**Kick-off: vertical take-off training drone**

Flying schools and technical colleges buy our training aircraft from the catalogue. They now ask for a fixed-wing drone that takes off and lands vertically (a quadplane), to teach hover, transition and patrol flying from a sports field. We plan 400 a year.

**What it must do**
- Carry a 0.6 kg downward-looking camera on four M3 screws on a 60 mm square, with 22.2 V, 3 A and data.
- Take off at no more than 7 kg with that camera, the limit of the licence class our customers train for.
- Stay up 45 minutes, one lesson, with two minutes of hover included.
- At the landing reserve, still lift 1.3 times its own weight.
- Survive a student's 3 g landing on grass.

**What it must fit**
- Our standard six-cell pack: 22.2 V, 22 Ah, 195 x 76 x 66 mm, 2.0 kg.
- Span up to 2.2 m, for the schools' storage racks.
- An estate car: once taken apart, without tools, nothing longer than 1.6 m.

**How it is used**
- Dry weather only.
- With the aircraft closed up for flight, the motors must stay blocked until someone standing at the aircraft releases them.
- Students break things. A school technician must be able to change a servo or lift motor with hand tools, without cutting glue.

**Cost**
Factory cost should stay under 2,200 US dollars without the battery.

**Shop and suppliers**
We assemble in house, with CNC mills and lathes, routers, laser cutters, a press brake, 3D printers and a paint booth. Regular suppliers do plastics and foam moulding, die casting, composites, stampings, extrusions, springs, rubber, circuit boards and plating. Motors, electronics and standard tube we buy from stock.

---

**1. What the lesson and the landing ask**

The mass budget is 6.4 kg with the battery plus 0.6 kg of camera. The pieces add up to more, about 8.3 kg at take-off, so I size everything for 8.3 kg, or 81.4 N.

- Hover: 81.4 / 4 = 20.4 N a rotor.
- Full thrust on a full pack: 34 N a rotor.
- Pusher: 35 N standing still.
- Camera in a 3 g landing: 0.6 x 9.81 x 3 = 18 N.

Hover draws about 70 A, or 1,550 W. Hovering alone would empty 80% of the 488 Wh pack in 15 minutes, so the wing must carry nearly the whole lesson.

**2. A wing that leaves in two halves**

A span of 2.0 m gives about 56 dm². With a lift coefficient of 1.2 it stalls at 14 m/s, and I cruise at 19 m/s. A one-piece wing of that span breaks the 1.6 m transport limit. Two halves therefore slide onto carbon spars through the fuselage, and the longest item left is the fuselage, at 1,406 mm.

The main spar is 16 x 14 mm, with a section modulus of 166 mm³. A 2 g turn puts 81.4 N on each half, about 460 mm out. At the side frame, 53 mm out, that is 33 N m and 200 MPa, even if this spar works alone. Carbon tube with mostly lengthwise fibres, as it must be ordered, bears 500 MPa or more. A 10 x 8 mm spar 120 mm behind it stops the wing from twisting.

Only the spars locate the wing. The electrical socket floats 0.8 mm sideways and mates as the wing goes home. A sprung hook holds it, and a finger on the hook's tail frees it.

**3. Rotors round the balance point**

The lift rotors stand at x 8 and 900 mm, 343 mm each side. Their middle, x 454, lies within 2 mm of the main spar, so equal thrusts hardly twist the wing. The camera's screws centre on x 465, so the aircraft balances with or without it.

The 394 mm propellers clear the fuselage by at least 50 mm. The rear ones pass about 22 mm behind the trailing edge in plan, and 10 mm above it. Booms 15 mm shorter at each end would leave only 7 mm in plan, which is too little beside a wing.

Each boom is a 25 x 23 mm carbon tube, clamped under the wing at x 455 and 570. With 34 N at both ends, the weakest section is the cable slot between the clamps: 13.8 N m on about 263 mm³, or 52 MPa before the slot's corners are counted.

**4. Pusher at the tail, battery in the nose**

A tractor motor would take the nose, where the 2 kg pack must lie to balance the tail. A pusher between tail-carrying booms would clear the ground better, but the booms leave with the wings, and the tail would have to come apart too. So the pusher sits at the very end of the fuselage.

The price is ground clearance: its blades reach 100 mm below the skids. Legs longer than that would add weight to an aircraft already too heavy. Instead the controller parks the propeller level, using a Hall sensor and two index magnets. Started on the ground, it would throw bits of blade at students, so the autopilot is set to block it until the landing radar has read 1 m, and again below that in a landing. Only readings after the motors' release at the safety switch count, because the aircraft may be carried out at that height. Each aircraft is tried for this before its propellers go on.

**5. Foam skin, plywood and tube inside**

Hand-laid composite shells need hours of labour for each aircraft, which the cost aim doesn't allow. Plain foam can't take clamp and spar loads. I use moulded foam, 6 to 8 mm thick round the fuselage, over two 3 mm plywood side frames 104 mm apart. Tubes glued across the frames take the spars.

In each wing a glass-filled nylon box joins both spar sleeves to the boom clamps. Unfilled nylon would swell in damp air and could push the spars' tubes out of line in the root ribs, so those are filled too.

**6. Torque at every axis**

| Axis | Needed | Available |
|---|---|---|
| Lift rotor, hover | about 0.41 N m (estimate) | 0.5 rated, 0.7 peak |
| Pusher, full thrust | 1.0 N m for seconds | 42 A x 0.024 N m/A = 1.0 peak |
| Aileron, 19 m/s | 221 Pa x 0.33 m x (0.05 m)² x 0.5 = 0.09 N m | 0.2 rated, 0.4 peak |

The propeller drives are direct, on two ball bearings each. The ailerons have the widest chord and need the most torque, so their servo serves all four controls. Servo arm and horn are both 16 mm long, which passes the torque on one to one.

Dry-weather use lets the motors stay open. Air rises through the pod's lid, past the controller and into the motor.

**7. Current kept apart from the compass**

With every controller at its limit the pack gives 4 x 40 + 42 + 5 = 207 A, so its plug is a 150 A type with a 300 A peak. Each branch has its own fuse. A main fuse would stop the autopilot as well, so there is none.

The power board stands about 340 mm from the compass, and the pairs to wings and pusher are twisted. I estimate a heading error of 1 degree in hover and 3 in transition.

**8. Making 400 a year**

- Airframe skins: moulded foam, split so that each half draws. Hinge holes are drilled in jigs.
- Root ribs, hardpoints and small frames: injection moulded, with 0.7 degrees of draft. A root rib should cost about 13 dollars against 23 printed, tools included (estimate).
- Horns, latches, firewall: printed in nylon powder, laid so that the layers follow the load.
- Frames and shelves: laser-cut plywood. In the centre frame, tabs locate the pieces.
- Battery tray and covers: die-cut polycarbonate.
- Motor mounts and boom clamps: milled aluminium. Lids and motor cross: laser-cut aluminium.
- Bought: carbon tube, motors, propellers, controllers, servos, autopilot, radios, connectors.

**9. Assembly and service**

1. Build the plywood frame with its shelves, cross tubes and battery tray.
2. Lay frame, fin and harness in the left fuselage half, and close the right half over them.
3. Add firewall, tail tubes, root ribs, tailplanes and elevators, then the pusher.
4. Bond sleeves and hardpoint into each wing on a jig with master spars, so that wings interchange. Close the wing, then clamp on the boom with its drives.
5. Slide the wings home and bond in the latches there, which sets the hooks' play.
6. Fit electronics through the hatches, then the battery. Propellers go on last.

A servo comes out with its cover, after four screws and its pushrod. Its plug lies under the same cover. A lift motor comes off after its propeller, the pod's lid, three plugs and four screws.

**10. Check against the brief**

- Camera mount and supply: met, with four M3 tee nuts 60 x 60 mm apart and a six-pole socket. It gives 22.2 V and 3 A, through a 4 A fuse and 5 A poles, and serial data.
- Take-off mass, 7 kg: **missed**, at about 8.3 kg. The excess is in the foam. A grade of a quarter the density would bring it to about 6.8 kg (estimate). That takes 1.5 kg from some 140 mm behind the balance point, which moves about 30 mm forward, so the battery bay must be rearranged with the pack further aft. A set in this foam must be moulded, weighed and tried with stalled servos, whose horns bear on it, before release.
- 45 minutes: to be tested. At a lift-to-drag ratio of 10 and 50% drive efficiency, cruise takes 320 W with electronics. After two minutes of hover, 340 Wh lasts 64 minutes.
- 1.3 times the weight at reserve: to be tested. I estimate 1.46 with the pusher also at full power.
- 3 g landing: to be tested, in the lighter foam. The pads see 244 N. With the balance point at x 454, the pad at 200 and the skids at 600, the skids take 254/400 of it: 155 N on 1,500 mm², or 0.10 MPa, and up to twice that if one skid lands first.
- Battery: met as drawn, at 195 x 76 x 66 mm. It lies between the nose bulkhead and a sliding stop. The rearranged bay must take the same pack.
- Span: met, 2.0 m of the 2.2 m allowed.
- Transport: met, 1.41 m against 1.6 m, without tools.
- Dry weather: met. It must not fly in rain.
- Motors blocked: met, by a safety switch in the right flank. It stops all pulses to the controllers until it is pressed, from outside with the canopy shut.
- Repairs without cutting glue: met for servos and lift motors.
- Cost: not costed. Parts, tools and labour must be added up against the 2,200 dollars before release. Moulded foam, plywood, stock tube and moulded ribs serve it.

Weak spots: the pusher can be run up only on a stand that holds the landing radar more than 1 m above the floor, and a landing with its controller dead can break a blade. That stays open: a folding propeller must be worked out for it. The rear propellers' gap to the wing must be measured at full thrust before release, because a strike in hover would drop the aircraft. The model doesn't have the lighter foam yet, nor a battery bay arranged for it.

design.py (build123d, millimetres) builds the pieces and their assembly, and ends with product, the parts list, where each made piece names the folder of its shop programs. Its other words: bodies: what moves as one, the first standing still; joins: how the copies of a body hold; joints: a tree, each at 0 in the pose drawn; stops: copies that meet at the end of a range; loops: pins that close a linkage; springs: their two ends; cables: drawn only; order: each copy with the way it comes from, and how far; show: about six seconds of the product at work; yearly: how many are made in a year; spec: the ratings, loads, sizes and flows of such a product; drives: what moves each axis; tools: tool points with their payload; balances: it walks, flies, swims or balances. Part 1 of 4:

FILE: design.py
"""A1 4+1 VTOL quadplane: a foam airframe on a plywood and carbon skeleton, with four lift rotors and a pusher.

x runs aft from the nose, y to the right wing, z up from the floor. Handed pieces are drawn for the right side (side = 1) and mirrored.
"""

from functools import cache
from itertools import accumulate
from math import atan2, cos, hypot, pi, radians, sin, sqrt, tan

from build123d import *


LEFT, RIGHT = SIDES = (-1, 1)
PLAY = 0.2  # round whatever is glued into a moulding
CUT_PLAY = 0.3  # in printed and laser-cut holes
DRAFT = 0.7  # of the injection mouldings
SLOPE = tan(radians(DRAFT))
M3_CLEAR, M25_CLEAR, INSERT_D, INSERT_L = 3.4, 2.9, 4, 5

# ---- Fuselage: rows of (x, half width, belly, widest line, crown)
SKIN = [(-7, 4, 72, 76, 80), (-5, 13, 61, 76, 91), (1, 23, 50, 77, 103), (15, 37, 36, 79, 123), (45, 54, 23, 84, 151), (100, 73, 12, 94, 190),
        (170, 85, 7, 103, 219), (250, 91, 6, 108, 232), (330, 92, 6, 108, 225), (420, 90, 6, 106, 208), (520, 88, 6, 104, 192), (620, 85, 6, 102, 178),
        (720, 78, 6, 98, 167), (820, 68, 11, 94, 157), (920, 56, 23, 91, 147), (1020, 45, 39, 88, 138), (1120, 34, 50, 86, 128), (1200, 28, 55, 85, 119),
        (1250, 26, 56, 84, 112)]
FULL_ABOVE, FULL_BELOW = 2.4, 2.9  # 2 would be an ellipse
TAIL_END = SKIN[-1][0]
WALL = [(20, 8), (400, 8), (700, 6), (1078, 6)]  # (x, the foam's thickness) as far as it is hollow
ROOM = (WALL[0][0], WALL[-1][0])
FIN_SEAT = [(1000, 127), (1080, 118)]  # (x, z) of the foam left under the fin
CANOPY_SILL = [(12, 139), (42, 124), (70, 124), (276, 117), (341, 188)]  # (x, z)
DECK = [(372, 200), (565, 174), (735, 154), (975, 132)]  # (x, z) of the hatches' undersides; the last three are their seams
SPINE = [(322, 110), (383, 43), (450, 35), (565, 29), (690, 27), (975, 12)]  # (x, half width) of the hatches
HATCH_GAP, LEAD_IN = 0.4, 3
CANOPY_RIB, TONGUE_X = (215, 255, 75, 80, 105, 170), (400, SPINE[2][0], SPINE[3][0])  # (x0, x1, y0, y1, z0, z1), and where the tongue is chamfered
SCOOP_X, SCOOP_R, SCOOP_DEPTH = 105, 15, 5  # for a finger, under the right sill
NOSE_BLOCK = (58, 117)  # its rear end and its underside
HATCH_MAGNETS = {"Canopy": (49, 492), "Spine hatch": (603, 724), "Tail hatch": (747, 962), "Belly hatch": (404, 554, 708)}  # x
BRIDGES = [(480, 504), (592, 614), (713, 757), (950, 985)]  # across the spine, under the magnets
CANOPY_MAGNET, HATCH_MAGNET = (8, 4), (6, 2)  # the hatches' are small, and alternate in polarity, to spare the compass
BELLY_HATCH, BELLY_HALF, BELLY_Z, BELLY_KEY, CAMERA_D = (398, 713), 43.5, 19, 11, 50  # its front corners are cut, so that it fits one way only
BELLY_OPENINGS = [(410, 544), (621, 703)]  # to the payload, and to the underside of the autopilot's shelf
CANOPY_VENTS, HATCH_VENT, VENT_D = [(310, -20), (310, 20), (412, 0)], 620, 6
CRADLES, CRADLE_Z = [(72, 84), (154, 166), (262, 274), (338, 350)], 46  # ribs under the battery tray
DUCT_HALF, DUCT_Z = 10, 34  # through the first three of those ribs, for cooling air and the pitot's hose
AIR_INLET, AIR_OUTLET = (52, 70, 14), (862, 876, 19)  # (x0, x1, half width) in the belly
ESC_CRADLES, ESC_SHELF_Z = [(750, 758), (852, 860)], 33  # ribs under the pusher controller's shelf
FLOOR_Z = 26  # of the centre bay
WEB = (880, 890)
CHANNEL_HALF, CHANNEL_Z = 10, (61, 104)  # cable way through the tail
TAIL_ROOM, TAIL_ROOM_Z = [(1070, 26), (1204, 16)], 64  # (x, half width), and floor, where it widens to save weight
PEGS, PEG_D, PEG_H = [(10, 62), (160, 22), (344, 22), (885, 42), (885, 124), (1110, 113)], 8, 6  # (x, z)
PAD_X, PAD, SKID_AT, SKID = 200, (70, 56, 10), (600, 55), (70, 22, 12)  # it stands on a pad under the battery and a skid under each side frame
STIFFENER, STIFFENER_D = [(780, 146), (950, 130)], 3  # (x, z) of its ends
SHOULDER_SEAMS, SEAM_W, SEAM_DEPTH = [(758, 152), (956, 133)], 1.5, 1  # (x, z of the lower end), down from the tail hatch
PITOT_Z, PITOT_TIP, PITOT_NOSE, PITOT_SPIGOT, PITOT_D, PITOT_WALL = 91, -46, 8, 4, 4.5, 0.75
PITOT_LAND, PITOT_CONE, PITOT_SPIGOT_D, PITOT_BORE = 2.8, 4, 2.94, 2.05
PITOT_END = 13
HOLDER_X, HOLDER_END, HOLDER_D, HOLDER_FLANGE, FLANGE_X, NIPPLE_X, NIPPLE = 3, 28, 10, 16, (10, 13), 24, (3, 1.5, 11)  # the nipple is (diameter, bore, reach)
# the static ports lie in both flanks of the tail boom, where the pressure is within 1% of the dynamic pressure of that in the free stream
STATIC_X, STATIC_Z, STATIC_D, STATIC_WALL, STATIC_HOLE, TEE_D, TEE_L = 868, 92, 3, 0.5, 1.2, 7, 18
PUCK_X, PUCK_D, PUCK_H = 668, 54, 16

# ---- Wing, in its own frame: origin on the leading edge, x along the chord
INCIDENCE = 2.9
WING = Pos(380, 0, 165) * Rot(0, INCIDENCE, 0)
ROOT_Y, ROOT_CHORD, PANEL_Y, PANEL_CHORD = 120, 321, 900, 248
WING_THICK, CAMBER, EDGE = 0.11, 0.03, 3.2  # EDGE: the trailing edges are blunt
# rows of (y, leading edge, trailing edge, rise, thickness, trailing edge's thickness)
WING_TIP = [(913, 0, 247, 0, 27, EDGE), (927, 1, 246, 0, 26.5, EDGE), (942, 5, 244, 1, 25, 3.4), (957, 15, 243, 3, 22, 3.6), (970, 34, 242, 6, 18, 4), (981, 66, 242, 11, 15, 4.6),
            (990, 110, 242, 17, 12, 5.2), (996, 158, 241, 24, 9, 6), (1000, 205, 240, 30, 7, 6.6)]
# rows of (y, leading edge, trailing edge, swell above, swell below): the root flares into the fuselage
FAIRING = [(20, -44, 385, 1.16, 3.4), (38, -38, 374, 1.17, 3.2), (55, -29, 358, 1.14, 2.8), (70, -17, 341, 1.09, 2.1), (83, -7, 329, 1.04, 1.45),
           (93, -2, 323, 1.01, 1.12), (102, 0, 321, 1, 1), (111, 0, 321, 1, 1), (ROOT_Y, 0, ROOT_CHORD, 1, 1)]
SPAR_Z = 7.5
# (x, spar's diameter, sleeve's diameter, half length)
MAIN_SPAR, REAR_SPAR = SPARS = (75, 16, 18, 700), (195, 10, 12, 470)
SLIDE = 0.2  # a spar's play in its sleeves
RIB_X, RIB_W, RIB_WALL, ROOT_GAP = (22, 248), 18, 1.6, 0.2
PORTHOLES, PORTHOLE_D = [(212, ROOT_Y - 6), (222, ROOT_Y + 4)], 3.5
# wing connector, D-sub 7W2 in shell size A: its body, flange and mating shell, and the flange's depth in its rib
PLUG_X, PLUG, FLANGE, SHELL, FLANGE_PITCH, FLANGE_SUNK, CONTACT_X = 148, (27.3, 16, 10.6), (39.1, 12.5, 1), (25.2, 8.4), 33.3, 4.1, 6.86
FLOAT, END_FLOAT, FLOAT_BUSH = 0.8, 0.3, (3, 2.3, 5.6, 0.5)  # the socket's play each way, on bushes of (shank, bore, head, head's height)
UPPER_SKIN, LOWER_SKIN = 4.5, 4  # of the hollow wing
BELLY_PANEL = [(16, 146), (272, 146), (250, 478), (211, 478), (171, 932), (16, 932)]
CELLS = [(22, 62, 154, 235), (22, 62, 242, 314), (22, 53, 321, 365), (22, 62, 372, 470), (22, 62, 477, 585), (22, 62, 592, 700), (88, 184, 154, 246), (88, 184, 372, 426),
         (88, 184, 433, 486), (88, 112, 493, 575), (88, 184, 582, 700), (22, 175, 707, 812), (22, 165, 819, 925), (206, 260, 154, 230), (206, 254, 237, 314),
         (215, 251, 321, 365), (206, 244, 372, 470)]  # (x0, x1, y0, y1)
AILERON_Y, AILERON_CHORD = (490, 820), 50

# ---- Wing latch, about its pivot: y points outboard
LATCH_AT = (110, ROOT_Y - 5, 22.5)
LATCH_HALF, LEVER_HALF, LATCH_TOP, LATCH_FLOOR, KEEPER_FLOOR = 10, 5, 4.8, -10.5, -4.5
LEVER_TAIL, LEVER_UNDER, HOOK_Y, KEEPER_END, LATCH_OPEN = -11.4, 2, 12, 20, 18
LATCH_PIN_D, SPRING_Y, SPRING_D, SPRING_WIRE, SPRING_SEAT = 2, -7.2, 5, 0.6, -9
# the root ribs: (y of the open face, y of the web, floor and depth of the latch's seat, depth of the connector's seat, the connector's play)
BODY_RIB = (ROOT_Y, ROOT_Y - RIB_W, LATCH_FLOOR, RIB_W + 1, FLANGE_SUNK + END_FLOAT, FLOAT)
WING_RIB = (ROOT_Y + ROOT_GAP, ROOT_Y + RIB_W, KEEPER_FLOOR, LATCH_AT[1] + KEEPER_END - ROOT_Y, FLANGE_SUNK, 0.5)

# ---- Tail: rows of (span, leading edge, trailing edge, thickness)
TAIL = Pos(0, 0, 86)
TAIL_PANEL = [(30, 1040, 1241, 20), (280, 1105, 1248, 14)]
TAIL_TIP = [(298, 1112, 1249, 13), (312, 1123, 1249, 12), (323, 1141, 1250, 10), (330, 1165, 1250, 8), (334, 1195, 1250, 6)]
TAIL_RIB_Y, TAIL_RIB_WALL, GLUE_HOLE_Y, GLUE_HOLE_D = (46, 64), 1.5, 56, 2.5
TAIL_FAIRING = [(15, 1028, 1244, 27), (30, 1037, 1243, 23), (TAIL_RIB_Y[0], 1044, 1241, 19.6)]
TAIL_TUBES, TAIL_TUBE_D = [(1090, 110), (1180, 270)], 6  # (x, half length)
ELEVATOR_X = 1214
# the elevator's halves are glued along one torque tube, which turns in six eyes
JOINER_D, JOINER_BORE, JOINER_HALF, JOINER_WAY, ELEVATOR_NOSE = 4, 2, 300, 7, 0.5
EYE_D, EYE_W, COLLAR_W, EYE_PLAY = 6.6, 5, 12, 0.5
FIN = Pos(1008, 0, 140) * Rot(0, 6, 0) * Rot(90, 0, 0)  # at the foot of its leading edge; y is its height, and its underside faces right
FIN_PANEL = [(0, 0, 212, 21), (185, 156, 284, 13)]
FIN_TIP = [(205, 173, 292, 12), (221, 191, 299, 11), (233, 212, 304, 9), (242, 240, 308, 7), (247, 274, 310, 5)]
FIN_FOOT, FIN_SPAR = 8, (-40, -62, 150)  # the spar's place ahead of the hinge, and its ends along it
RUDDER_HINGE = [(184, 21), (263, 207)]

# ---- Control surfaces, about their hinge lines: x points aft, y along the line, and the horn hangs toward -z
HINGE_GAP, NOSE, BEVEL, END_GAP = 2.3, 1.6, 0.55, 1.5
HINGE_D, HINGE_L, HINGE_HOLE, HINGE_NOTCH = 2.5, 14, 2.6, 2.5
ROD_L, ROD_D, ROD_Y, ROD_BEND, ROD_LEG, ROD_END, ROD_THREAD, ARM = 75, 2, 4.5, 3, 10.5, 66, 12, 16
HORN_FOOT, HORN_T, LINK_L, BALL_TOP = (3, 22, 12, -0.5), 2, 17, 2.7  # the foot is (x0, x1, half width, z)
SERVO, SERVO_LUG = (-22, 7, -32, -5, 12), 5.5  # (x0, x1, y0, y1, thickness) about its output shaft
SERVO_BAY, SERVO_SCREWS, SERVO_LEAD_X = (-33, 18, -36, 6), [(x, y) for x in (-28.5, 13.5) for y in (-31.5, 1.5)], -8
# each servo's short lead is plugged into the harness under a tongue of its cover, in a bay of (x0, x1, y0, y1); the ways beyond pass the harness's socket
CONNECTOR, CONNECTOR_Y, CONNECTOR_BAY, TONGUE_LEDGE = (10.5, 24, 4.5), -50, (SERVO_LEAD_X - 8, SERVO_LEAD_X + 8, -64, -30), 2
LEAD_Z, LEAD_WAY = (SERVO[4] - CONNECTOR[2]) / 2, (13, 8)
COVER_T, PILOT_D, CLEAR_D = 1, 1.7, 3  # for 2.2 tapping screws

# ---- Lift system
BOOM_Y, BOOM_Z, BOOM_D, BOOM_WALL = 343, 127, 25, 1
FRONT_X, REAR_X = 8, 900
CLAMP_X, CLAMP, CLAMP_GAP, CLAMP_PITCH = (455, 570), (41, 14.5, 10), 1, 33
HARDPOINT_TOP, HARDPOINT_W = [(60, 17.5), (75, 19.5), (120, 20.5), (170, 17.5), (208, 15)], 42
HARDPOINT_X, HARDPOINT_WALL = (441.5, 587), 2
SNOUT_X, SNOUT = 513, (36, 12)  # cable way into the boom
WIRING_AT, WIRING, WIRING_SCREWS = (135, 285), (64, 62, 21), (55, 53)
WING_BOARD, WING_BOARD_HOLES, WING_BOARD_Z, BOARD_T = (58, 46), (48, 39), 13.5, 1.6
# XT60, about the middle of the socket's two pins: the pair's width and height, the socket's body and nose along y, the plug's length, the pins' pitch and hole
XT60, XT60_BODY, XT60_NOSE, XT60_PLUG, XT60_PITCH, XT60_HOLE = (15.5, 8.1), (-1.85, 7.65), 7.7, 15.7, 7.2, 2.7
POD_D, POD_BOTTOM, POD_BORE, MOTOR_SEAT, POD_ROOF = 58, -11.5, 55, 7.5, 5
NECK_END, BOOM_STOP, SLEEVE_END, SLEEVE_D, LUG_Z, LUG_HALF, MOUTH_CHAMFER = 33, 35, 65, 29, -18.5, 5, 0.5
BOOM_SEAT = BOOM_D + 0.15  # rolled tube is up to 0.1 over size
LAND_END, LAND_Z, LAND_HALF, KEY_X, KEY_HOLE = 47, 16.5, 4, 42, 3.1  # an M3 screw on the sleeve keys the mount to the boom, within a quarter of a degree
PINCH_X, PINCH_Z, PINCH_SEAT, SLIT_W, SLIT_X, SAW_D, SAW_Z = 57, -15.3, 4, 1.5, 52, 40, -30
WAY_D, WAY_Z, WINDOW_R, WINDOW = 12, -3.5, 17, (16, 8)
LID_VENTS, LID_VENT_D = (9, 32), 7
LID_T, LID_PITCH, LID_THREAD, PINCH_HEAD, SHAFT_HOLE = 1.52, 50, 7, 5, 10
LIFT_CORE_D, LIFT_CORE_Z, LIFT_BASE, LIFT_BASE_D, LIFT_NOTCH_D = 46, (6, 18), 4, 44, 18
LIFT_ESC_X, LIFT_ESC, BULLETS, BULLET_D, BULLET_PITCH = 3, (34, 20, 7), (8, 15, 5.5), 4, 4.6
MOTOR_D, MOTOR_H, MOTOR_PCD, PROP_SEAT, PROP_HUB, PROP_PITCH, CAP_D, CAP_T = 53, 23, 25, 24.5, 6, 12, 20, 1.9
# rows of (radius, chord, thickness, blade angle)
LIFT_BLADE = [(8, 11, 4.4, 0), (14, 15, 4.6, 1), (26, 20, 4.6, 10), (44, 31, 3.6, 19), (66, 39, 3, 19), (96, 37, 2.6, 14), (130, 30, 2.2, 10), (162, 22, 1.8, 8), (186, 15, 1.4, 7), (197, 7, 1, 6)]
# (name, x, side, way it turns seen from above, blades' angle as parked)
ROTORS = [("front left", FRONT_X, LEFT, -1, -65), ("front right", FRONT_X, RIGHT, 1, 63), ("rear left", REAR_X, LEFT, 1, 57), ("rear right", REAR_X, RIGHT, -1, -52)]

# ---- Pusher: z of its frame points aft
FIREWALL_T, CROSS_T, CROSS_PCD = 6, 3.04, 49
PUSHER = Pos(TAIL_END + FIREWALL_T + CROSS_T, 0, SKIN[-1][3]) * Rot(0, 90, 0)
PUSHER_D, PUSHER_L, PUSHER_SEAT, PUSHER_HUB, PUSHER_STUD = 42, 54, 77, 12, 101
PUSHER_CORE_D, PUSHER_CORE_Z, PUSHER_BASE, PUSHER_NOTCH_D, PUSHER_LEADS = 35, (16, 36), 7, 15, 19
DRIVE_PIN, HALL_R, HALL_Z = (3.1, 6), 14, 9.5  # the pins stand 12 apart in the propeller's hub
PUSHER_BLADE = [(6, 10, 7, 60), (12, 12, 7, 58), (24, 17, 6.5, 54), (44, 25, 5, 42), (70, 31, 4, 30), (100, 30, 3.2, 22), (132, 25, 2.6, 17), (160, 18, 2, 14), (177, 11, 1.5, 13), (184, 5, 1, 12)]
PUSHER_ESC_X, PUSHER_ESC, ESC_PITCH = 805, (66, 34, 17), 76

# ---- Frame and equipment
PLY, FRAME_HALF, FRAME_X, TAB = 3, 52, (388, 716), 20
FRAME_TOP = [(388, 150), (430, 152), (600, 148), (716, 135)]
BULKHEAD_X, BULKHEAD_TOP, BULKHEAD_TABS = (395, 556, 706), 132, (54, 106)
PAYLOAD_Z, POWER_Z, PILOT_Z, RADIO_Z = 106, 35, 100, 126  # undersides of the shelves
PAYLOAD_TABS, POWER_TAB, SHELF_TABS, SHELF_X = (430, 524), 590, (608, 684), (590, BULKHEAD_X[2])
PAYLOAD_X, PAYLOAD_HOLES, TEE_NUT_D = 465, (60, 60), 4.2
PAYLOAD_SOCKET_AT, PAYLOAD_SOCKET, PAYLOAD_PITCH = (528, -22), (18, 8), 28
PILOT_X = 660
GUARD_X, GUARD_Z, GUARD = 40, 78, (90, 80, 20)  # the nose bulkhead: width, height, corner radius
TRAY_EDGE, TRAY_T = [(GUARD_X + PLY, 32), (76, 46), (170, 55), (370, 55), (BULKHEAD_X[0], 48)], 2  # (x, half width)
TRAY_WINDOWS, TRAY_WINDOW = [(x, y) for x in (75, 127, 179, 231, 330) for y in (-16, 16)], (42, 24)
BATTERY, STRAP_X, STRAP_W, STRAP_T = (195, 76, 66), (100, 196), 20, 1.2
BATTERY_X, BATTERY_END, TRAY_Z = GUARD_X + PLY + BATTERY[0] / 2, GUARD_X + PLY + BATTERY[0], CRADLE_Z + TRAY_T
STOP, STOP_T, STOP_SCREW, STOP_TRAVEL = (54, 40, 22), 3, 46, 28  # the stop slides back to let the pack out from under the nose
SOCKET_AT, SOCKET, SOCKET_PITCH, LUG_T = (0, 119), (32, 14), 42, 2  # (y, z) on the front bulkhead
SWITCH_AT, SWITCH_PLATE, SWITCH_BODY = (345, 87.5, 104), 28, (9.5, 13)  # the floor of its recess in the right flank
POWER_AT, POWER_BOARD, POWER_HOLES, STANDOFF, TERMINAL, TERMINAL_H = (346, 0), (74, 84), (64, 74), 10, 10, 8  # behind the battery, 340 from the compass
AWG = {8: 6.5, 12: 4}  # outside diameters
HOOD, HOOD_WALL, HOOD_SKIRT, HOOD_SCREWS = (-44, 38, 43, 19), 1.5, 3, [(-12, -49), (-12, 49)]  # the terminal guard's room (x0, x1, half width, top), about the board
HOOD_FOOT, HOOD_VENTS, HOOD_VENT = (14, 2.5), [(x, y) for x in range(-14, 33, 6) for y in (-4, 26)], (3, 24)
RADAR_AT, RADAR, REGULATOR_AT, REGULATOR = (583, 0), (35, 21, 13), (585, 0), (22, 44, 12)
POSTS, POST_H, STUD, PILOT_TRAY, CARRIER = (70, 54), 8, 8, (84, 68), (84, 44, 10)
POST_D, POST_WAIST, CUBE = 8, 4.5, (38, 38, 22)
MODEM_AT, MODEM, RECEIVER_AT, RECEIVER = (660, -38.5), (52, 26, 11), (671, 38), (32, 20, 8)
# foil aerials on the side frames, clear of the carbon: (x, z, angle); the receiver's two lie square to each other
MODEM_AERIAL, MODEM_AERIAL_AT, RECEIVER_AERIAL, RECEIVER_AERIALS_AT = (90, 8, 1), (403, 90, 90), (44, 8, 1), [(477, 84, 90), (432, 114, 0)]
AIRSPEED_AT, AIRSPEED, NIPPLES = (290, -38), (18, 22, 9), [(-14, y, 5) for y in (-4, 4)]
# (x, y) on their boards: where the plus and the minus wire end, and the mouths of the sockets
POWER_PADS = {"battery": [(-31, -8), (-31, 8)], "left": [(-5, 25), (-20, 35)], "right": [(-5, -25), (-20, -35)], "pusher": [(21, -26), (8, -35)]}
POWER_PORTS = {"regulator": (-36, -23.5), "payload": (-36, 23.5), "autopilot": (36, 22)}
WING_PADS, BOOM_SOCKETS_AT = [(-10.5, -17), (10.5, -17)], {side: (side * 12.9, -1) for side in SIDES}
TERMINAL_PINS, TERMINAL_PIN_D, WING_PAD_D = [(2.54 * (i - 1.5), 2.54 * (j - 1.5)) for i in range(4) for j in range(4)], 1.5, 3.2
WING_PORTS = {"plug": (0, -22), "servo": (0, 6), **{side: (side * 24.8, 6) for side in SIDES}}
# the autopilot's sockets all face up, toward the spine hatch: (x, y), and their size, which takes a six-way JST GH or a servo plug
PORTS = {"left": (-38, -14), "regulator": (-38, 0), "right": (-38, 14), "radar": (-31, -14), "payload": (-31, 0), "switch": (-31, 14), "power": (-24, -14), "satellites": (-24, 0),
         "airspeed": (-24, 14), "telemetry": (24, -14), "receiver": (24, 14), "rudder": (38, -14), "pusher": (38, 0), "elevator": (38, 14)}
PORT, BUZZER_AT = (4.5, 11, 5), (27, 0)


# ================================================================ outer bodies
def between(rows, x):
    """The row at x, on curves that pass through the given rows and never overshoot them."""
    rates = [[(v - u) / (b[0] - a[0]) for u, v in zip(a, b)] for a, b in zip(rows, rows[1:])]
    slopes = [rates[0], *([2 * p * q / (p + q) if p * q > 0 else 0 for p, q in zip(a, b)] for a, b in zip(rates, rates[1:])), rates[-1]]
    k = min(max(sum(row[0] <= x for row in rows) - 1, 0), len(rows) - 2)
    h = rows[k + 1][0] - rows[k][0]
    t = (x - rows[k][0]) / h
    return [(1 + 2 * t) * (1 - t) ** 2 * a + t * (1 - t) ** 2 * h * p + t * t * (3 - 2 * t) * b + t * t * (t - 1) * h * q
            for a, b, p, q in zip(rows[k], rows[k + 1], slopes[k], slopes[k + 1])]


def doubled(rows):
    """The rows, with one more half way between each two."""
    numbered = [(k, *row) for k, row in enumerate(rows)]
    return [between(numbered, k / 2)[1:] for k in range(2 * len(rows) - 1)]


def oval(x, half, belly, widest, crown):
    """A section of the fuselage."""
    points = []
    for k in range(24):
        c, s = -cos(k * pi / 12), sin(k * pi / 12)
        high, n = (crown - widest, FULL_ABOVE) if s > 0 else (widest - belly, FULL_BELOW)
        r = (abs(c) ** n + abs(s) ** n) ** (-1 / n)
        points.append(Vector(x, half * r * c, widest + high * r * s))
    return Wire([Edge.make_spline(points, periodic=True, parameters=list(range(25)))])


def flank(x, z):
    """The point of the fuselage's right shoulder at x and z."""
    _, half, _, widest, crown = between(SKIN, x)
    return Vector(x, half * (1 - ((z - widest) / (crown - widest)) ** FULL_ABOVE) ** (1 / FULL_ABOVE), z)


@cache
def hull():
    """The fuselage's outer body; its sections stand closer toward the nose."""
    nose = SKIN[0][0]
    return Solid.make_loft([oval(*between(SKIN, nose + (TAIL_END - nose) * (k / 27) ** 1.9)) for k in range(28)])


@cache
def hollow():
    """The room inside the fuselage's wall, less the block in the nose that takes the canopy's first magnet."""
    sections = []
    for k in range(18):
        x = ROOM[0] + (ROOM[1] - ROOM[0]) * (k / 17) ** 1.4
        row, next_row = between(SKIN, x), between(SKIN, x + 1)
        wall = [between(WALL, x)[1] * hypot(1, b - a) for a, b in zip(row, next_row)]
        sections.append(oval(x, row[1] - wall[1], row[2] + wall[2], row[3], row[4] - wall[4]))
    return Solid.make_loft(sections) - block(0, NOSE_BLOCK[0], -100, 100, NOSE_BLOCK[1], 200)


def surface(f, chord, thick, camber=0.0, edge=EDGE):
    """Heights of an aerofoil's upper and lower skin at the fraction f of its chord (NACA four-digit, with a blunt trailing edge)."""
    half = 5 * thick * (0.2969 * sqrt(f) - 0.126 * f - 0.3516 * f**2 + 0.2843 * f**3 - 0.1036 * f**4) + f * edge / 2
    middle = camber * chord * (1 - ((f - 0.4) / (0.4 if f < 0.4 else 0.6)) ** 2)
    return middle + half, middle - half


def aerofoil(y, lead, trail, thick, camber=0.0, rise=0.0, above=1.0, below=1.0, edge=EDGE):
    """A section across y."""
    points = []
    for k in range(-12, 13):
        f = 1 - cos(k * pi / 24)
        upper, lower = surface(f, trail - lead, thick, camber, edge)
        points.append(Vector(lead + f * (trail - lead), y, rise + (upper * above if k < 0 else lower * below)))
    return Wire([Edge.make_spline(points, parameters=list(range(25))), Edge.make_line(points[-1], points[0])])


def wing_chord(y):
    return ROOT_CHORD + (PANEL_CHORD - ROOT_CHORD) * (y - ROOT_Y) / (PANEL_Y - ROOT_Y)


def wing_section(y):
    return aerofoil(y, 0, wing_chord(y), WING_THICK * wing_chord(y), CAMBER)


def wing_skin(x, y):
    """Heights of the wing's upper and lower skin."""
    return surface(x / wing_chord(y), wing_chord(y), WING_THICK * wing_chord(y), CAMBER)


def tail_skin(panel):
    """The same for the tailplane's or the fin's straight panel."""
    def skin(x, y):
        _, lead, trail, thick = between(panel, y)
        return surface((x - lead) / (trail - lead), trail - lead, thick)
    return skin


def panel_and_tip(root, end, tip):
    """A straight panel between two sections, and a tip that flows on from the second."""
    lofts = Solid.make_loft([root, end], ruled=True), Solid.make_loft([end, *tip])
    sides = [face for body in lofts for face in body.faces() if len(face.edges()) > 2]
    return Solid(Shell([*sides, Face(root), Face(tip[-1])])).fix()


@cache
def wing_body():
    rows = [(PANEL_Y, 0, PANEL_CHORD, 0, WING_THICK * PANEL_CHORD, EDGE), *WING_TIP]
    tip = [aerofoil(y, lead, trail, thick, CAMBER * thick / rows[0][4], rise, edge=edge) for y, lead, trail, rise, thick, edge in doubled(rows)[1:]]
    return panel_and_tip(wing_section(ROOT_Y + ROOT_GAP), wing_section(PANEL_Y), tip)


@cache
def tail_body():
    return panel_and_tip(*[aerofoil(*row) for row in TAIL_PANEL], [aerofoil(*row) for row in doubled([TAIL_PANEL[1], *TAIL_TIP])[1:]])


@cache
def fin_body():
    return panel_and_tip(*[aerofoil(*row) for row in FIN_PANEL], [aerofoil(*row) for row in doubled([FIN_PANEL[1], *FIN_TIP])[1:]])


# ================================================================ places
def block(x0, x1, y0, y1, z0, z1):
    return Solid.make_box(x1 - x0, y1 - y0, z1 - z0, Plane((x0, y0, z0)))


def rod(d, start, end):
    way = Vector(end) - Vector(start)
    return Solid.make_cylinder(d / 2, way.length, Plane(start, z_dir=way))


def corners(pitch):
    return [(i * pitch[0] / 2, j * pitch[1] / 2) for i in SIDES for j in SIDES]


def diagonals(circle):
    return corners((circle / sqrt(2),) * 2)


def at(place, x=0, y=0, z=0):
    """A point of that frame."""
    return (place * Pos(x, y, z)).position


def way(place, x=0, y=0, z=0):
    """A direction of that frame."""
    return at(place, x, y, z) - place.position


def both(place, symmetric="y"):
    """The left and right places of a piece, from its right one; the piece is symmetric along its own x, y or z (or mirrored in y)."""
    frame = Plane(place)
    origin, x, z = (Vector(v.X, -v.Y, v.Z) for v in (frame.origin, frame.x_dir, frame.z_dir))
    return [Plane(origin, -x if symmetric == "x" else x, -z if symmetric == "z" else z).location, place]


def hinge_line(start, end, trail):
    """The frame of a hinge line, with x toward the trailing edge, and the line's length."""
    along = Vector(end) - Vector(start)
    up = (Vector(trail) - Vector(start)).cross(along)
    return Plane(start, along.cross(up), up).location, along.length


def on_deck(x):
    """The frame of the hatches' underside at x."""
    line = CANOPY_SILL + DECK
    (x0, z0), (x1, z1) = next((a, b) for a, b in zip(line, line[1:]) if a[0] <= x < b[0])
    return Plane((x, 0, z0 + (z1 - z0) * (x - x0) / (x1 - x0)), (x1 - x0, 0, z1 - z0), (z0 - z1, 0, x1 - x0)).location


def magnet_seats(hatch):
    """The frames in which its magnets meet those of the fuselage, with z toward the hatch."""
    return [Pos(x, 0, BELLY_Z) * FLIP if hatch == "Belly hatch" else on_deck(x) for x in HATCH_MAGNETS[hatch]]


def under_skin(skin, x, y, x_dir=(1, 0, 0)):
    """A frame that lies flush in the lower skin."""
    point = lambda dx, dy: Vector(x + dx, y + dy, skin(x + dx, y + dy)[1])
    ahead = Vector(x_dir).normalized()
    along = point(15 * ahead.X, 15 * ahead.Y) - point(-15 * ahead.X, -15 * ahead.Y)
    return Plane(point(0, 0), along, along.cross(Vector(-ahead.Y, ahead.X, 0))).location


class Control:
    """The frames of one control surface and its servo, in the frame of the wing or fin that carries them."""

    def __init__(self, line, hinges, horn_y, skin):
        self.line, self.length = line
        self.hinges = [self.line * Pos(0, y, 0) for y in hinges]
        self.hinge_y, self.horn_y, self.horn = hinges, horn_y, self.line * Pos(0, horn_y, 0)
        # the servo lies flush under its cover, one rod's length ahead of the hinge; arm, rod and horn make a parallelogram
        shaft, depth = at(self.horn, -ROD_L, SERVO[3]), SERVO[4] / 2 + COVER_T
        drop = (self.horn.inverse() * Pos(shaft.X, shaft.Y, skin(shaft.X, shaft.Y)[1] + depth)).position.Z
        run = sqrt(ROD_L**2 - drop**2)
        self.arm = self.horn * Pos(-run, 0, drop)
        self.rod = self.arm * Pos(0, 0, -ARM) * Plane((0, 0, 0), (run, 0, -drop), (drop, 0, run)).location
        middle = at(self.arm, sum(SERVO_BAY[:2]) / 2, sum(SERVO_BAY[2:]) / 2)
        up = way(under_skin(skin, middle.X, middle.Y, way(self.line, 1)), z=1)
        ahead = way(self.line, y=1).cross(up)
        self.servo = Plane(self.arm.position, ahead, ahead.cross(way(self.line, y=1))).location
        self.ball = self.horn * Pos(0, ROD_Y, -ARM)


def aileron_point(y):
    x = wing_chord(y) - AILERON_CHORD
    return x, y, sum(wing_skin(x, y)) / 2


AILERON = Control(hinge_line(*map(aileron_point, AILERON_Y), (wing_chord(AILERON_Y[0]), AILERON_Y[0], 0)), (30, 165, 300), 72, wing_skin)
ELEVATOR = Control((Pos(ELEVATOR_X, 0, 0), TAIL_TIP[-1][0]), (72, 152, 285), 132, tail_skin(TAIL_PANEL))
RUDDER = Control(hinge_line(*[(*p, 0) for p in RUDDER_HINGE], (400, 0, 0)), (60, 120, 180), 18, tail_skin(FIN_PANEL))
WIRING_BAY = under_skin(wing_skin, *WIRING_AT) * Pos(0, 0, COVER_T)
LATCH = Pos(*LATCH_AT)
PUCK = on_deck(PUCK_X) * Pos(0, 0, 4)
HARDPOINT_FOOT = BOOM_Z + CLAMP_GAP / 2 + CLAMP[1]
ALONG_Y = Rot(-90, 0, 0)  # turns z into y
ALONG_X = Rot(0, 90, 0)  # turns z into x
FLIP = Rot(180, 0, 0)
POWER = Pos(*POWER_AT, TRAY_Z + STANDOFF) * Rot(0, 0, 180)  # it stands on the battery tray, parts up, with the battery's and the wings' lugs pointing aft
STIFFENER_ENDS = [flank(x, z) - Vector(0, 1, 0.5) for x, z in STIFFENER]
STATIC_HALF = round(between(SKIN, STATIC_X)[1], 1)


# ================================================================ fuselage and hatches
def hatch_plan(gap=0.0):
    """Canopy and spine, seen from above."""
    with BuildSketch() as plan:
        edge = [(-20, SPINE[0][1]), *((x, half - gap) for x, half in SPINE)]
        Polygon(*[(x, -y) for x, y in edge], *edge[::-1], align=None)
        fillet(plan.vertices().filter_by(lambda v: v.X == SPINE[1][0]), 70)
    return plan.sketch


def hatch_side():
    """All that lies above the canopy's sill and the deck, seen from the side."""
    with BuildSketch(Plane.XZ) as side:
        Polygon((CANOPY_SILL[0][0], 260), *CANOPY_SILL, *DECK, (DECK[-1][0], 260), align=None)
        for (x, _), radius in ((CANOPY_SILL[3], 70), (CANOPY_SILL[4], 50)):
            fillet(side.vertices().filter_by(lambda v: v.X == x), radius)
    return side.sketch


@cache
def hatch_room(gap=0.0):
    with BuildPart() as room:
        extrude(hatch_side(), 120, both=True)
        extrude(hatch_plan(gap), 250, mode=Mode.INTERSECT)
    return room.part


def belly_room(gap=0.0):
    (front, rear), half = (BELLY_HATCH[0] + gap, BELLY_HATCH[1] - gap), BELLY_HALF - gap
    edge = [(front, half - BELLY_KEY), (front + BELLY_KEY, half), (rear, half)]
    with BuildPart() as room:
        with BuildSketch():
            Polygon(*[(x, -y) for x, y in edge], *edge[::-1], align=None)
        extrude(amount=BELLY_Z)
    return room.part


def radar_window():
    x, y = RADAR[0] / 2 + 2, RADAR[1] / 2 + 2
    return block(RADAR_AT[0] - x, RADAR_AT[0] + x, -y, y, 0, FLOOR_Z + 2)


def side_frame_outline():
    with BuildSketch() as outline:
        Polygon((FRAME_X[0], FLOOR_Z), (FRAME_X[1], FLOOR_Z), *FRAME_TOP[::-1], align=None)
        for x, _, sleeve, _ in SPARS:
            tube, ear = at(WING, x, 0, SPAR_Z), sleeve / 2 + 4
            with Locations((tube.X, tube.Z)):
                Circle(ear)
                Rectangle(2 * ear, 30, align=(Align.CENTER, Align.MAX))
    return outline.sketch


@cache
def fuselage_blank():
    """The right half as the mould's cavity shapes it: hull, wing root and tail root."""
    wing_root = [aerofoil(y, lead, trail, WING_THICK * ROOT_CHORD, CAMBER * ROOT_CHORD / (trail - lead), 0, above, below) for y, lead, trail, above, below in FAIRING]
    tail_root = Solid.make_loft([aerofoil(*row) for row in TAIL_FAIRING]) - block(ELEVATOR_X - 5, 1300, 0, 100, -30, 30)
    with BuildPart() as half:
        add(hull())
        split(bisect_by=Plane.XZ, keep=Keep.BOTTOM)
        add(Solid.make_loft(wing_root).moved(WING))
        add(tail_root.moved(TAIL))
        # notch for the root rib
        add(block(RIB_X[0] - PLAY, RIB_X[1] + PLAY, ROOT_Y - RIB_W, 130, -30, 40).moved(WING), mode=Mode.SUBTRACT)
        # notch for the skid
        add(block(SKID_AT[0] - SKID[0] / 2 - PLAY, SKID_AT[0] + SKID[0] / 2 + PLAY, SKID_AT[1] - SKID[2] / 2, 100, 0, SKID[1]), mode=Mode.SUBTRACT)
        # groove for the stiffener
        start, end = STIFFENER_ENDS
        with BuildSketch(Plane(start, x_dir=(end - start).cross(Vector(0, 1, 0)).cross(end - start), z_dir=end - start).offset(-0.5)):
            with Locations((6, 0)):
                SlotCenterToCenter(12, STIFFENER_D + 0.1)
        extrude(amount=(end - start).length + 1, mode=Mode.SUBTRACT)
        for x, z in SHOULDER_SEAMS:
            _, wide, belly, widest, crown = between(SKIN, x)
            floor = Solid.extrude(Face(oval(x - 1, wide - SEAM_DEPTH, belly, widest, crown - SEAM_DEPTH)), (SEAM_W + 2, 0, 0))
            add(block(x, x + SEAM_W, 10, wide, z, crown + 1) - floor, mode=Mode.SUBTRACT)
    return half.part


@cache
def fuselage_bays():
    """The bays as the mould's core shapes them, between cradles, floor, bridges and web."""
    with BuildPart() as bays:
        add(hollow())
        # openings along the spine
        for (_, x0), (x1, _) in zip([(0, 320), *BRIDGES], BRIDGES):
            add(Solid.extrude(hatch_plan().face(), (0, 0, 215)) & block(x0, x1, -FRAME_HALF, FRAME_HALF, 108, 215))
        with BuildSketch(Plane.XZ):
            for x0, x1, top in [*((*x, CRADLE_Z) for x in CRADLES), (FRAME_X[0] - 3, FRAME_X[1] + 6, FLOOR_Z), *((*x, ESC_SHELF_Z) for x in ESC_CRADLES), (*WEB, 200)]:
                Polygon((x0 - 1, 0), (x1 + 1, 0), (x1, top), (x0, top), align=None)
            Polygon(*FIN_SEAT, (FIN_SEAT[1][0], 250), (FIN_SEAT[0][0], 250), align=None)
            for x0, x1 in BRIDGES:
                under = on_deck(min(x1, DECK[-1][0] - 1)).position.Z - 8
                Polygon((x0 - 0.5, under), (x1 + 0.5, under), (x1 + 0.5, 250), (x0 - 0.5, 250), align=None)
        extrude(amount=100, both=True, mode=Mode.SUBTRACT)
        add(block(CRADLES[0][0] - 3, CRADLES[-2][1] + 3, -DUCT_HALF, DUCT_HALF, DUCT_Z, CRADLE_Z + 1))
        # groove for the nose bulkhead
        with BuildSketch(Plane.YZ.offset(GUARD_X - PLAY / 4)):
            with Locations((0, GUARD_Z)):
                RectangleRounded(GUARD[0] + PLAY, GUARD[1] + PLAY, GUARD[2])
        extrude(amount=PLY + PLAY / 2)
        # seat of the plywood frame
        with BuildSketch(Plane.XZ):
            add(side_frame_outline())
            offset(amount=PLAY / 4, kind=Kind.INTERSECTION)
        extrude(amount=FRAME_HALF + PLY + PLAY / 4, both=True)
    return bays.part


@cache
def fuselage_cores():
    """All that the core leaves free in a half."""
    with BuildPart() as across:
        with BuildSketch(Plane.XZ):
            for x, _, sleeve, _ in SPARS:
                with Locations((at(WING, x, 0, SPAR_Z).X, at(WING, x, 0, SPAR_Z).Z)):
                    Circle((sleeve + PLAY) / 2)
            with Locations((at(WING, PLUG_X, 0, SPAR_Z).X, at(WING, PLUG_X, 0, SPAR_Z).Z)):
                SlotOverall(PLUG[0] + 2, PLUG[2], rotation=-INCIDENCE)
            with Locations(*[(x, TAIL.position.Z) for x, _ in TAIL_TUBES]):
                Circle((TAIL_TUBE_D + PLAY) / 2)
            with Locations((ELEVATOR_X, TAIL.position.Z)):
                Circle(JOINER_WAY / 2)
            with Locations((STATIC_X, STATIC_Z)):
                Circle((STATIC_D + PLAY) / 2)
            with Locations((at(ELEVATOR.servo, SERVO_LEAD_X).X, TAIL.position.Z)):  # the elevator servo's lead
                SlotOverall(*LEAD_WAY)
        extrude(amount=ROOT_Y + 5, both=True)
    with BuildPart() as tail_room:
        with BuildSketch(Plane.XY.offset(TAIL_ROOM_Z)):
            Polygon(*[(x, -y) for x, y in TAIL_ROOM], *TAIL_ROOM[::-1], align=None)
        extrude(amount=CHANNEL_Z[1] - TAIL_ROOM_Z)
    fin_root = FIN_PANEL[0]
    fin_foot = Solid.extrude(Face(aerofoil(-FIN_FOOT, -0.4, fin_root[2] + 0.4, fin_root[3] + 0.5, edge=EDGE + 0.5)), (0, 20, 0))
    return [
        fuselage_bays(), hatch_room(), *across.part.solids(),
        block(WEB[0] - 5, TAIL_END + 5, -CHANNEL_HALF, CHANNEL_HALF, *CHANNEL_Z), tail_room.part,
        *(pocket for hatch in HATCH_MAGNETS for pocket in magnet_pockets(hatch, -1)),
        # the fin's foot and spar, and the rudder servo's lead
        fin_foot.moved(FIN),
        rod(TAIL_TUBE_D + PLAY, at(FIN * RUDDER.line, FIN_SPAR[0], FIN_SPAR[1] - 5), at(FIN * RUDDER.line, FIN_SPAR[0], -20)),
        block(SERVO_LEAD_X - LEAD_WAY[0] / 2, SERVO_LEAD_X + LEAD_WAY[0] / 2, -116, -72, -4.5, 4.5).moved(FIN * RUDDER.line * Pos(-ROD_L, RUDDER.horn_y, 0)),
        # the pitot and its holder
        rod(PITOT_D + PLAY, (-15, 0, PITOT_Z), (HOLDER_X + 1, 0, PITOT_Z)),
        rod(HOLDER_D + PLAY, (HOLDER_X, 0, PITOT_Z), (ROOM[0] + 5, 0, PITOT_Z)),
        rod(HOLDER_FLANGE + PLAY, (FLANGE_X[0] - PLAY, 0, PITOT_Z), (FLANGE_X[1] + PLAY, 0, PITOT_Z)),
        # in the belly: air inlet and outlet, pad, hatch and radar window
        *(block(x0, x1, -half, half, 0, DUCT_Z + 2) for x0, x1, half in (AIR_INLET, AIR_OUTLET)),
        block(PAD_X - PAD[0] / 2 - PLAY, PAD_X + PAD[0] / 2 + PLAY, -PAD[1] / 2 - PLAY, PAD[1] / 2 + PLAY, -5, PAD[2]),
        belly_room(), *(block(*x, -BELLY_HALF, BELLY_HALF, 0, FLOOR_Z + 2) for x in BELLY_OPENINGS), radar_window(),
    ]


def pegs(grow=0.0):
    """Cones on the left half's seam that locate the right half."""
    return [Solid.make_cone(PEG_D / 2 + grow, PEG_D / 2 - 0.6 + grow, PEG_H + 1 + 2 * grow, Plane((x, -1, z), z_dir=(0, 1, 0))) for x, z in PEGS]


@cache
def fuselage_shell():
    with BuildPart() as shell:
        add(fuselage_blank())
        add(fuselage_cores(), mode=Mode.SUBTRACT)
    return shell.part


def switch_well():
    """In the right half only: the safety switch is pressed from outside, with the canopy shut."""
    place = Pos(SWITCH_AT) * ALONG_Y
    return [rod(d, at(place, z=z), at(place, z=20)) for d, z in ((SWITCH_PLATE + 2 * PLAY, 0), (SWITCH_BODY[0] + 2.5, -SWITCH_BODY[1]))]


def finger_scoop():
    """In the right half only: a fingertip gets under the canopy's edge, beside its front magnet."""
    sill = flank(SCOOP_X, on_deck(SCOOP_X).position.Z)
    return Solid.make_sphere(SCOOP_R, Plane(sill + Vector(0, SCOOP_R - SCOOP_DEPTH, -1), x_dir=(0, 1, 0), z_dir=(1, 0, 0)))


def make_fuselage(side):
    with BuildPart() as half:
        add(fuselage_shell())
        if side == RIGHT:
            add([*pegs(PLAY), *switch_well(), finger_scoop()], mode=Mode.SUBTRACT)
        else:
            mirror(about=Plane.XZ, mode=Mode.REPLACE)
            add(pegs())
    return half.part


@cache
def hatch_blank(name):
    seams = [0, *(x for x, _ in DECK[1:])]
    k = list(HATCH_MAGNETS).index(name)
    with BuildPart() as hatch:
        add(hull())
        add(hatch_room(HATCH_GAP) & block(seams[k] + HATCH_GAP, seams[k + 1] - HATCH_GAP, -120, 120, 0, 260), mode=Mode.INTERSECT)
    return hatch.part


def magnet_pockets(name, toward=1):
    """In a hatch, or in the fuselage under it (-1)."""
    d, high = CANOPY_MAGNET if name == "Canopy" else HATCH_MAGNET
    return [rod(d + PLAY, at(seat, z=-2 * toward), at(seat, z=high * toward)) for seat in magnet_seats(name)]


@cache
def canopy_cores():
    """The canopy's hollow, round two locating ribs that reach down inside the sill; lead-ins on the ribs and along the tongue, air holes and magnet pockets."""
    (x0, x1, y0, y1, z0, z1), ribs, lead_ins = CANOPY_RIB, [], []
    for s in SIDES:
        section = [(y0, z0), (y1 - LEAD_IN + 1, z0), (y1, z0 + 3 * LEAD_IN), (y1, z1), (y0, z1)]
        ribs.append(Solid.extrude(Face(Wire.make_polygon([(x0, s * y, z) for y, z in section])), (x1 - x0, 0, 0)))
        edges = [(x, between(SPINE, x)[1] - HATCH_GAP, on_deck(x).position.Z) for x in TONGUE_X]
        lead_ins.append(Solid.make_loft([Wire.make_polygon([(x, s * (y + dy), z + dz) for dy, dz in ((-LEAD_IN - 1, -1), (1, -1), (1, LEAD_IN + 1))]) for x, y, z in edges], ruled=True))
    room = (hollow() & block(0, DECK[0][0] - 12, -100, 100, z0 - 1, 260)) - ribs
    return [room, *lead_ins, *(rod(VENT_D, (x, y, 190), (x, y, 240)) for x, y in CANOPY_VENTS), *magnet_pockets("Canopy")], ribs


def make_canopy():
    cores, ribs = canopy_cores()
    with BuildPart() as canopy:
        add(hatch_blank("Canopy"))
        add(ribs)
        add(cores, mode=Mode.SUBTRACT)
    return canopy.part


def puck_recess():
    return Solid.make_cylinder(PUCK_D / 2 - 5 + PLAY, 20, Plane(PUCK))


def spine_hatch_cores():
    """Air hole, the antenna's lead, magnet pockets."""
    return [*(rod(d, at(on_deck(x), z=-2), at(on_deck(x), z=18)) for x, d in ((HATCH_VENT, VENT_D), (PUCK_X, 12))), *magnet_pockets("Spine hatch")]


def make_spine_hatch():
    with BuildPart() as hatch:
        add(hatch_blank("Spine hatch"))
        add([puck_recess(), *spine_hatch_cores()], mode=Mode.SUBTRACT)
    return hatch.part


def make_tail_hatch():
    with BuildPart() as hatch:
        add(hatch_blank("Tail hatch"))
        add(magnet_pockets("Tail hatch"), mode=Mode.SUBTRACT)
    return hatch.part


def belly_hatch_blank():
    with BuildPart() as hatch:
        add(hull())
        add(belly_room(HATCH_GAP), mode=Mode.INTERSECT)
    return hatch.part


def belly_hatch_cores():
    return [rod(CAMERA_D, (PAYLOAD_X, 0, 0), (PAYLOAD_X, 0, FLOOR_Z)), radar_window(), *magnet_pockets("Belly hatch")]


def make_belly_hatch():
    """Covers payload and servo regulator, with windows for the camera and the radar."""
    with BuildPart() as hatch:
        add(belly_hatch_blank())
        add(belly_hatch_cores(), mode=Mode.SUBTRACT)
    return hatch.part

def make_antenna_cover():
    """A puck whose skirt stands in the spine hatch's recess."""
    r, skirt, brim = PUCK_D / 2, PUCK_D / 2 - 5, 7.2
    with BuildPart() as cover:
        with BuildSketch(Plane.XZ) as section:
            Polygon((skirt - 1.5, 0), (skirt, 0), (skirt, brim), (r, brim), (r, brim + PUCK_H - 3), (0, brim + PUCK_H - 2), (0, brim + PUCK_H - 3.5),
                    (r - 4, brim + PUCK_H - 4.5), (r - 1.5, brim + PUCK_H - 7), (r - 1.5, brim + 1.5), (skirt - 1.5, brim + 1.5), align=None)
            fillet(section.vertices().group_by(Axis.X)[-1].sort_by(Axis.Y)[-1], 4)
        revolve(axis=Axis.Z)
    return cover.part


def foam_pad(length, width, thick):
    with BuildPart() as pad:
        with BuildSketch():
            RectangleRounded(length, width, 4)
        extrude(amount=thick)
    return pad.part


def make_belly_pad():
    return foam_pad(*PAD)


def make_belly_skid():
    return foam_pad(*SKID)


# ================================================================ wings, tail and control surfaces
@cache
def below_skin(upper, inset):
    """All that lies under the wing's upper (True) or lower skin, moved in by inset."""
    sections = []
    for y in (ROOT_Y, PANEL_Y + 40):
        xs = [wing_chord(y) * (0.05 + 0.075 * k) for k in range(11)]
        line = [Vector(x, y, wing_skin(x, y)[0] - inset if upper else wing_skin(x, y)[1] + inset) for x in xs]
        rim = [line[-1], (300, y, line[-1].Z), (300, y, -60), (-20, y, -60), (-20, y, line[0].Z), line[0]]
        sections.append(Wire([Edge.make_spline(line, parameters=list(range(11))), *(Edge.make_line(a, b) for a, b in zip(rim, rim[1:]))]))
    return Solid.make_loft(sections, ruled=True)


@cache
def panel_seat(gap):
    with BuildPart() as seat:
        with BuildSketch(Plane.XY.offset(-25)) as plan:
            Polygon(*BELLY_PANEL, align=None)
            fillet(plan.vertices(), 6)
            if gap:
                offset(amount=gap)
        extrude(amount=40)
        add(below_skin(False, LOWER_SKIN), mode=Mode.INTERSECT)
    return seat.part


def groove(place, d, y0, y1):
    """A round-bottomed groove along y, open toward -z."""
    with BuildPart() as cut:
        with BuildSketch(Plane.XZ.offset(-y0)):
            with Locations((0, -10)):
                SlotCenterToCenter(20, d, rotation=90)
        extrude(amount=y0 - y1)
    return cut.part.moved(place)


def pocket(place, x0, x1, y0, y1, top, radius=3):
    """A recess for a frame of that size, open toward -z, with 1.5 degrees of draft."""
    with BuildPart() as cut:
        with BuildSketch(Plane.XY.offset(top)):
            with Locations(((x0 + x1) / 2, (y0 + y1) / 2)):
                RectangleRounded(x1 - x0 + PLAY, y1 - y0 + PLAY, radius)
        extrude(amount=-(top + 14), taper=-1.5)
    return cut.part.moved(place)


def servo_pocket(control):
    """The servo's bay, its connector's, and a ledge round that for the cover's tongue."""
    (x0, x1, y0, y1), ledge = CONNECTOR_BAY, TONGUE_LEDGE
    with BuildPart() as cut:
        add(pocket(control.servo, *SERVO_BAY, SERVO[4] / 2))
        add(pocket(control.servo, *CONNECTOR_BAY, SERVO[4] / 2))
        add(pocket(control.servo, x0 - ledge, x1 + ledge, y0 - ledge, y1, -SERVO[4] / 2))
    return cut.part


def lead_way(control, end):
    """From the connector's bay to the root of the tailplane or the fin."""
    half = LEAD_WAY[0] / 2
    return block(SERVO_LEAD_X - half, SERVO_LEAD_X + half, end, CONNECTOR_BAY[2] + 3, -15, SERVO[4] / 2).moved(control.servo)


def hinge_holes(control, moving):
    """Drilled for the hinges' shanks: (mouth, direction, depth), in the fixed part's frame or about the hinge line."""
    if moving:
        return [] if control is ELEVATOR else [(Vector(HINGE_NOTCH, y, 0), Vector(1, 0, 0), HINGE_L + 0.5 - HINGE_NOTCH) for y in control.hinge_y]
    return [(at(hinge, -HINGE_GAP), way(hinge, -1), HINGE_L + 0.5 - HINGE_GAP) for hinge in control.hinges]


def drilled(holes, d=HINGE_HOLE):
    return [rod(d, mouth - along, mouth + along * depth) for mouth, along, depth in holes]


def cut_out(control):
    return block(-HINGE_GAP, 70, 0, control.length + 5 * (control is ELEVATOR), -20, 20).moved(control.line)


@cache
def wing_windows():
    """Pockets that pass through the belly panel: hardpoint, wiring bay and servo."""
    with BuildPart() as hardpoint:
        with BuildSketch(Plane.XZ.offset(-BOOM_Y)):
            (x0, z0), *top, (x1, z1) = HARDPOINT_TOP
            Polygon((x0 - PLAY, -24), (x1 + PLAY, -24), (x1 + PLAY, z1), (x1, z1), *top[::-1], (x0, z0), (x0 - PLAY, z0), align=None)
        extrude(amount=HARDPOINT_W / 2 + PLAY, both=True)
    x, y, z = WIRING
    return [hardpoint.part, pocket(WIRING_BAY, -x / 2, x / 2, -y / 2, y / 2, z), servo_pocket(AILERON)]


@cache
def wing_cores():
    """All that the lower half of the mould leaves free in a wing."""
    with BuildPart() as cells:
        with BuildSketch(Plane.XY.offset(-15)):
            for x0, x1, y0, y1 in CELLS:
                with Locations(((x0 + x1) / 2, (y0 + y1) / 2)):
                    RectangleRounded(x1 - x0, y1 - y0, 6)
        extrude(amount=42, taper=2)
        add(below_skin(True, UPPER_SKIN), mode=Mode.INTERSECT)
    lead = at(AILERON.servo, SERVO_LEAD_X, CONNECTOR_BAY[2])
    return [
        panel_seat(PLAY), *cells.part.solids(), *wing_windows(), cut_out(AILERON),
        block(RIB_X[0] - PLAY, RIB_X[1] + PLAY, ROOT_Y - 5, ROOT_Y + RIB_W, -20, 32),
        *(groove(Pos(x, 0, SPAR_Z), sleeve + PLAY, ROOT_Y + 5, half + 1) for x, _, sleeve, half in SPARS),
        # cable ways: root to hardpoint, and on to the servo
        block(WIRING_AT[0] - 23, PLUG_X + 16, ROOT_Y + 5, BOOM_Y, -15, 14),
        groove(Pos(lead.X, 0, 4), LEAD_WAY[0], BOOM_Y, lead.Y + 2),
    ]


def mirrored(part):
    with BuildPart() as left:
        mirror(part, about=Plane.XZ)
    return left.part


@cache
def make_wing(side):
    if side == LEFT:
        return mirrored(make_wing(RIGHT))
    with BuildPart() as wing:
        add(wing_body())
        add(wing_cores(), mode=Mode.SUBTRACT)
        add(drilled(hinge_holes(AILERON, moving=False)), mode=Mode.SUBTRACT)
    return wing.part


@cache
def wing_panel_blank():
    with BuildPart() as blank:
        add(wing_body())
        add(panel_seat(0), mode=Mode.INTERSECT)
    return blank.part


def make_wing_panel(side):
    """Closes the wing's cells and spar grooves from below."""
    with BuildPart() as panel:
        add(wing_panel_blank())
        add(wing_windows(), mode=Mode.SUBTRACT)
        if side == LEFT:
            mirror(about=Plane.XZ, mode=Mode.REPLACE)
    return panel.part


def eye_notches(side):
    """About the elevator's hinge line: room for the eyes and, on the right, for the horn's collar."""
    reach, widths = EYE_D / 2 + EYE_PLAY, [*((y, EYE_W) for y in ELEVATOR.hinge_y), *[(ELEVATOR.horn_y, COLLAR_W)] * (side == RIGHT)]
    return [block(-reach, reach, y - width / 2 - EYE_PLAY, y + width / 2 + EYE_PLAY, -15, 15) for y, width in widths]


def tailplane_cores(side):
    cores = [cut_out(ELEVATOR), *(notch.moved(ELEVATOR.line) for notch in eye_notches(side)), block(1030, ELEVATOR_X + 5, 20, TAIL_RIB_Y[1], -15, 15),
             *(groove(Pos(x, 0, 0), TAIL_TUBE_D + PLAY, TAIL_RIB_Y[0], half + 1) for x, half in TAIL_TUBES)]
    if side == RIGHT:  # the elevator's servo
        cores += [servo_pocket(ELEVATOR), lead_way(ELEVATOR, -75)]
    return cores


def make_tailplane(side):
    with BuildPart() as tailplane:
        add(tail_body())
        add(tailplane_cores(side), mode=Mode.SUBTRACT)
        add(drilled(hinge_holes(ELEVATOR, moving=False)), mode=Mode.SUBTRACT)
        if side == LEFT:
            mirror(about=Plane.XZ, mode=Mode.REPLACE)
    return tailplane.part


@cache
def fin_blank():
    with BuildPart() as fin:
        add(fin_body())
        extrude(fin.faces().sort_by(Axis.Y)[0], FIN_FOOT, dir=(0, -1, 0))
    return fin.part


def fin_cores():
    return [cut_out(RUDDER), servo_pocket(RUDDER), lead_way(RUDDER, -92),
            groove(RUDDER.line * Pos(FIN_SPAR[0], 0, 0), TAIL_TUBE_D + PLAY, FIN_SPAR[1], FIN_SPAR[2] + 1)]


def make_fin():
    with BuildPart() as fin:
        add(fin_blank())
        add(fin_cores(), mode=Mode.SUBTRACT)
        add(drilled(hinge_holes(RUDDER, moving=False)), mode=Mode.SUBTRACT)
    return fin.part


@cache
def control_blank(control):
    """A control surface about its hinge line: cut from the body that carries it, with a bevelled nose and a notch at each hinge; the elevator's nose is square, behind its tube."""
    body = {AILERON: wing_body, ELEVATOR: tail_body, RUDDER: fin_body}[control]()
    end = control.length + 5 if control is ELEVATOR else control.length - END_GAP
    with BuildPart() as blank:
        with BuildSketch(Plane.XZ.offset(-END_GAP)):
            if control is ELEVATOR:
                Polygon((ELEVATOR_NOSE, -11.6), (70, -11.6), (70, 11.6), (ELEVATOR_NOSE, 11.6), align=None)
            else:
                Polygon((-NOSE, 1.6), (-NOSE, -1.6), (10 * BEVEL - NOSE, -11.6), (70, -11.6), (70, 11.6), (10 * BEVEL - NOSE, 11.6), align=None)
        extrude(amount=END_GAP - end)
        add(body.moved(control.line.inverse()), mode=Mode.INTERSECT)
        if control is not ELEVATOR:
            with Locations(*[(HINGE_NOTCH, y, 0) for y in control.hinge_y]):
                Box(10, 6, 30, align=(Align.MAX, Align.CENTER, Align.CENTER), mode=Mode.SUBTRACT)
    return blank.part


def control_cores(control, side):
    """Pocket for the horn's foot; in an elevator, the tube's seat and the eyes' notches."""
    x0, x1, half, z = HORN_FOOT
    horn = [block(0 if control is ELEVATOR else x0 - PLAY, x1 + PLAY, control.horn_y - half - PLAY, control.horn_y + half + PLAY, -15, z)]
    if control is ELEVATOR:
        return [groove(Location(), JOINER_D + PLAY / 2, 0, JOINER_HALF + 1), *eye_notches(side), *horn * (side == RIGHT)]
    return horn


def make_control(control, side=RIGHT):
    with BuildPart() as flap:
        add(control_blank(control))
        add([*control_cores(control, side), *drilled(hinge_holes(control, moving=True))], mode=Mode.SUBTRACT)
        if side == LEFT:
            mirror(about=Plane.XZ, mode=Mode.REPLACE)
    return flap.part


def make_aileron(side):
    return make_control(AILERON, side)


def make_elevator(side):
    return make_control(ELEVATOR, side)


def make_rudder():
    return make_control(RUDDER)


# ================================================================ moulded fittings
def slice_of(skin, y, x0, x1, inset=0.0):
    """The section of a wing or tail between x0 and x1, moved in all round."""
    xs = [x0 + inset + (x1 - x0 - 2 * inset) * (k / 12) ** 1.4 for k in range(13)]
    upper, lower = ([(x, skin(x)[k] + shift) for x in xs] for k, shift in ((0, -inset), (1, inset)))
    with BuildSketch(Plane.XZ.offset(-y)) as section:
        with BuildLine():
            Spline(*upper)
            Spline(*lower)
            Line(upper[0], lower[0])
            Line(upper[-1], lower[-1])
        make_face()
    return section.sketch


@cache
def rib_blank(open_y, web_y, *_):
    skin = lambda x: wing_skin(x, ROOT_Y)
    with BuildPart() as blank:
        loft([slice_of(skin, open_y, *RIB_X), slice_of(skin, web_y, *RIB_X, RIB_W * SLOPE)], ruled=True)
    return blank.part
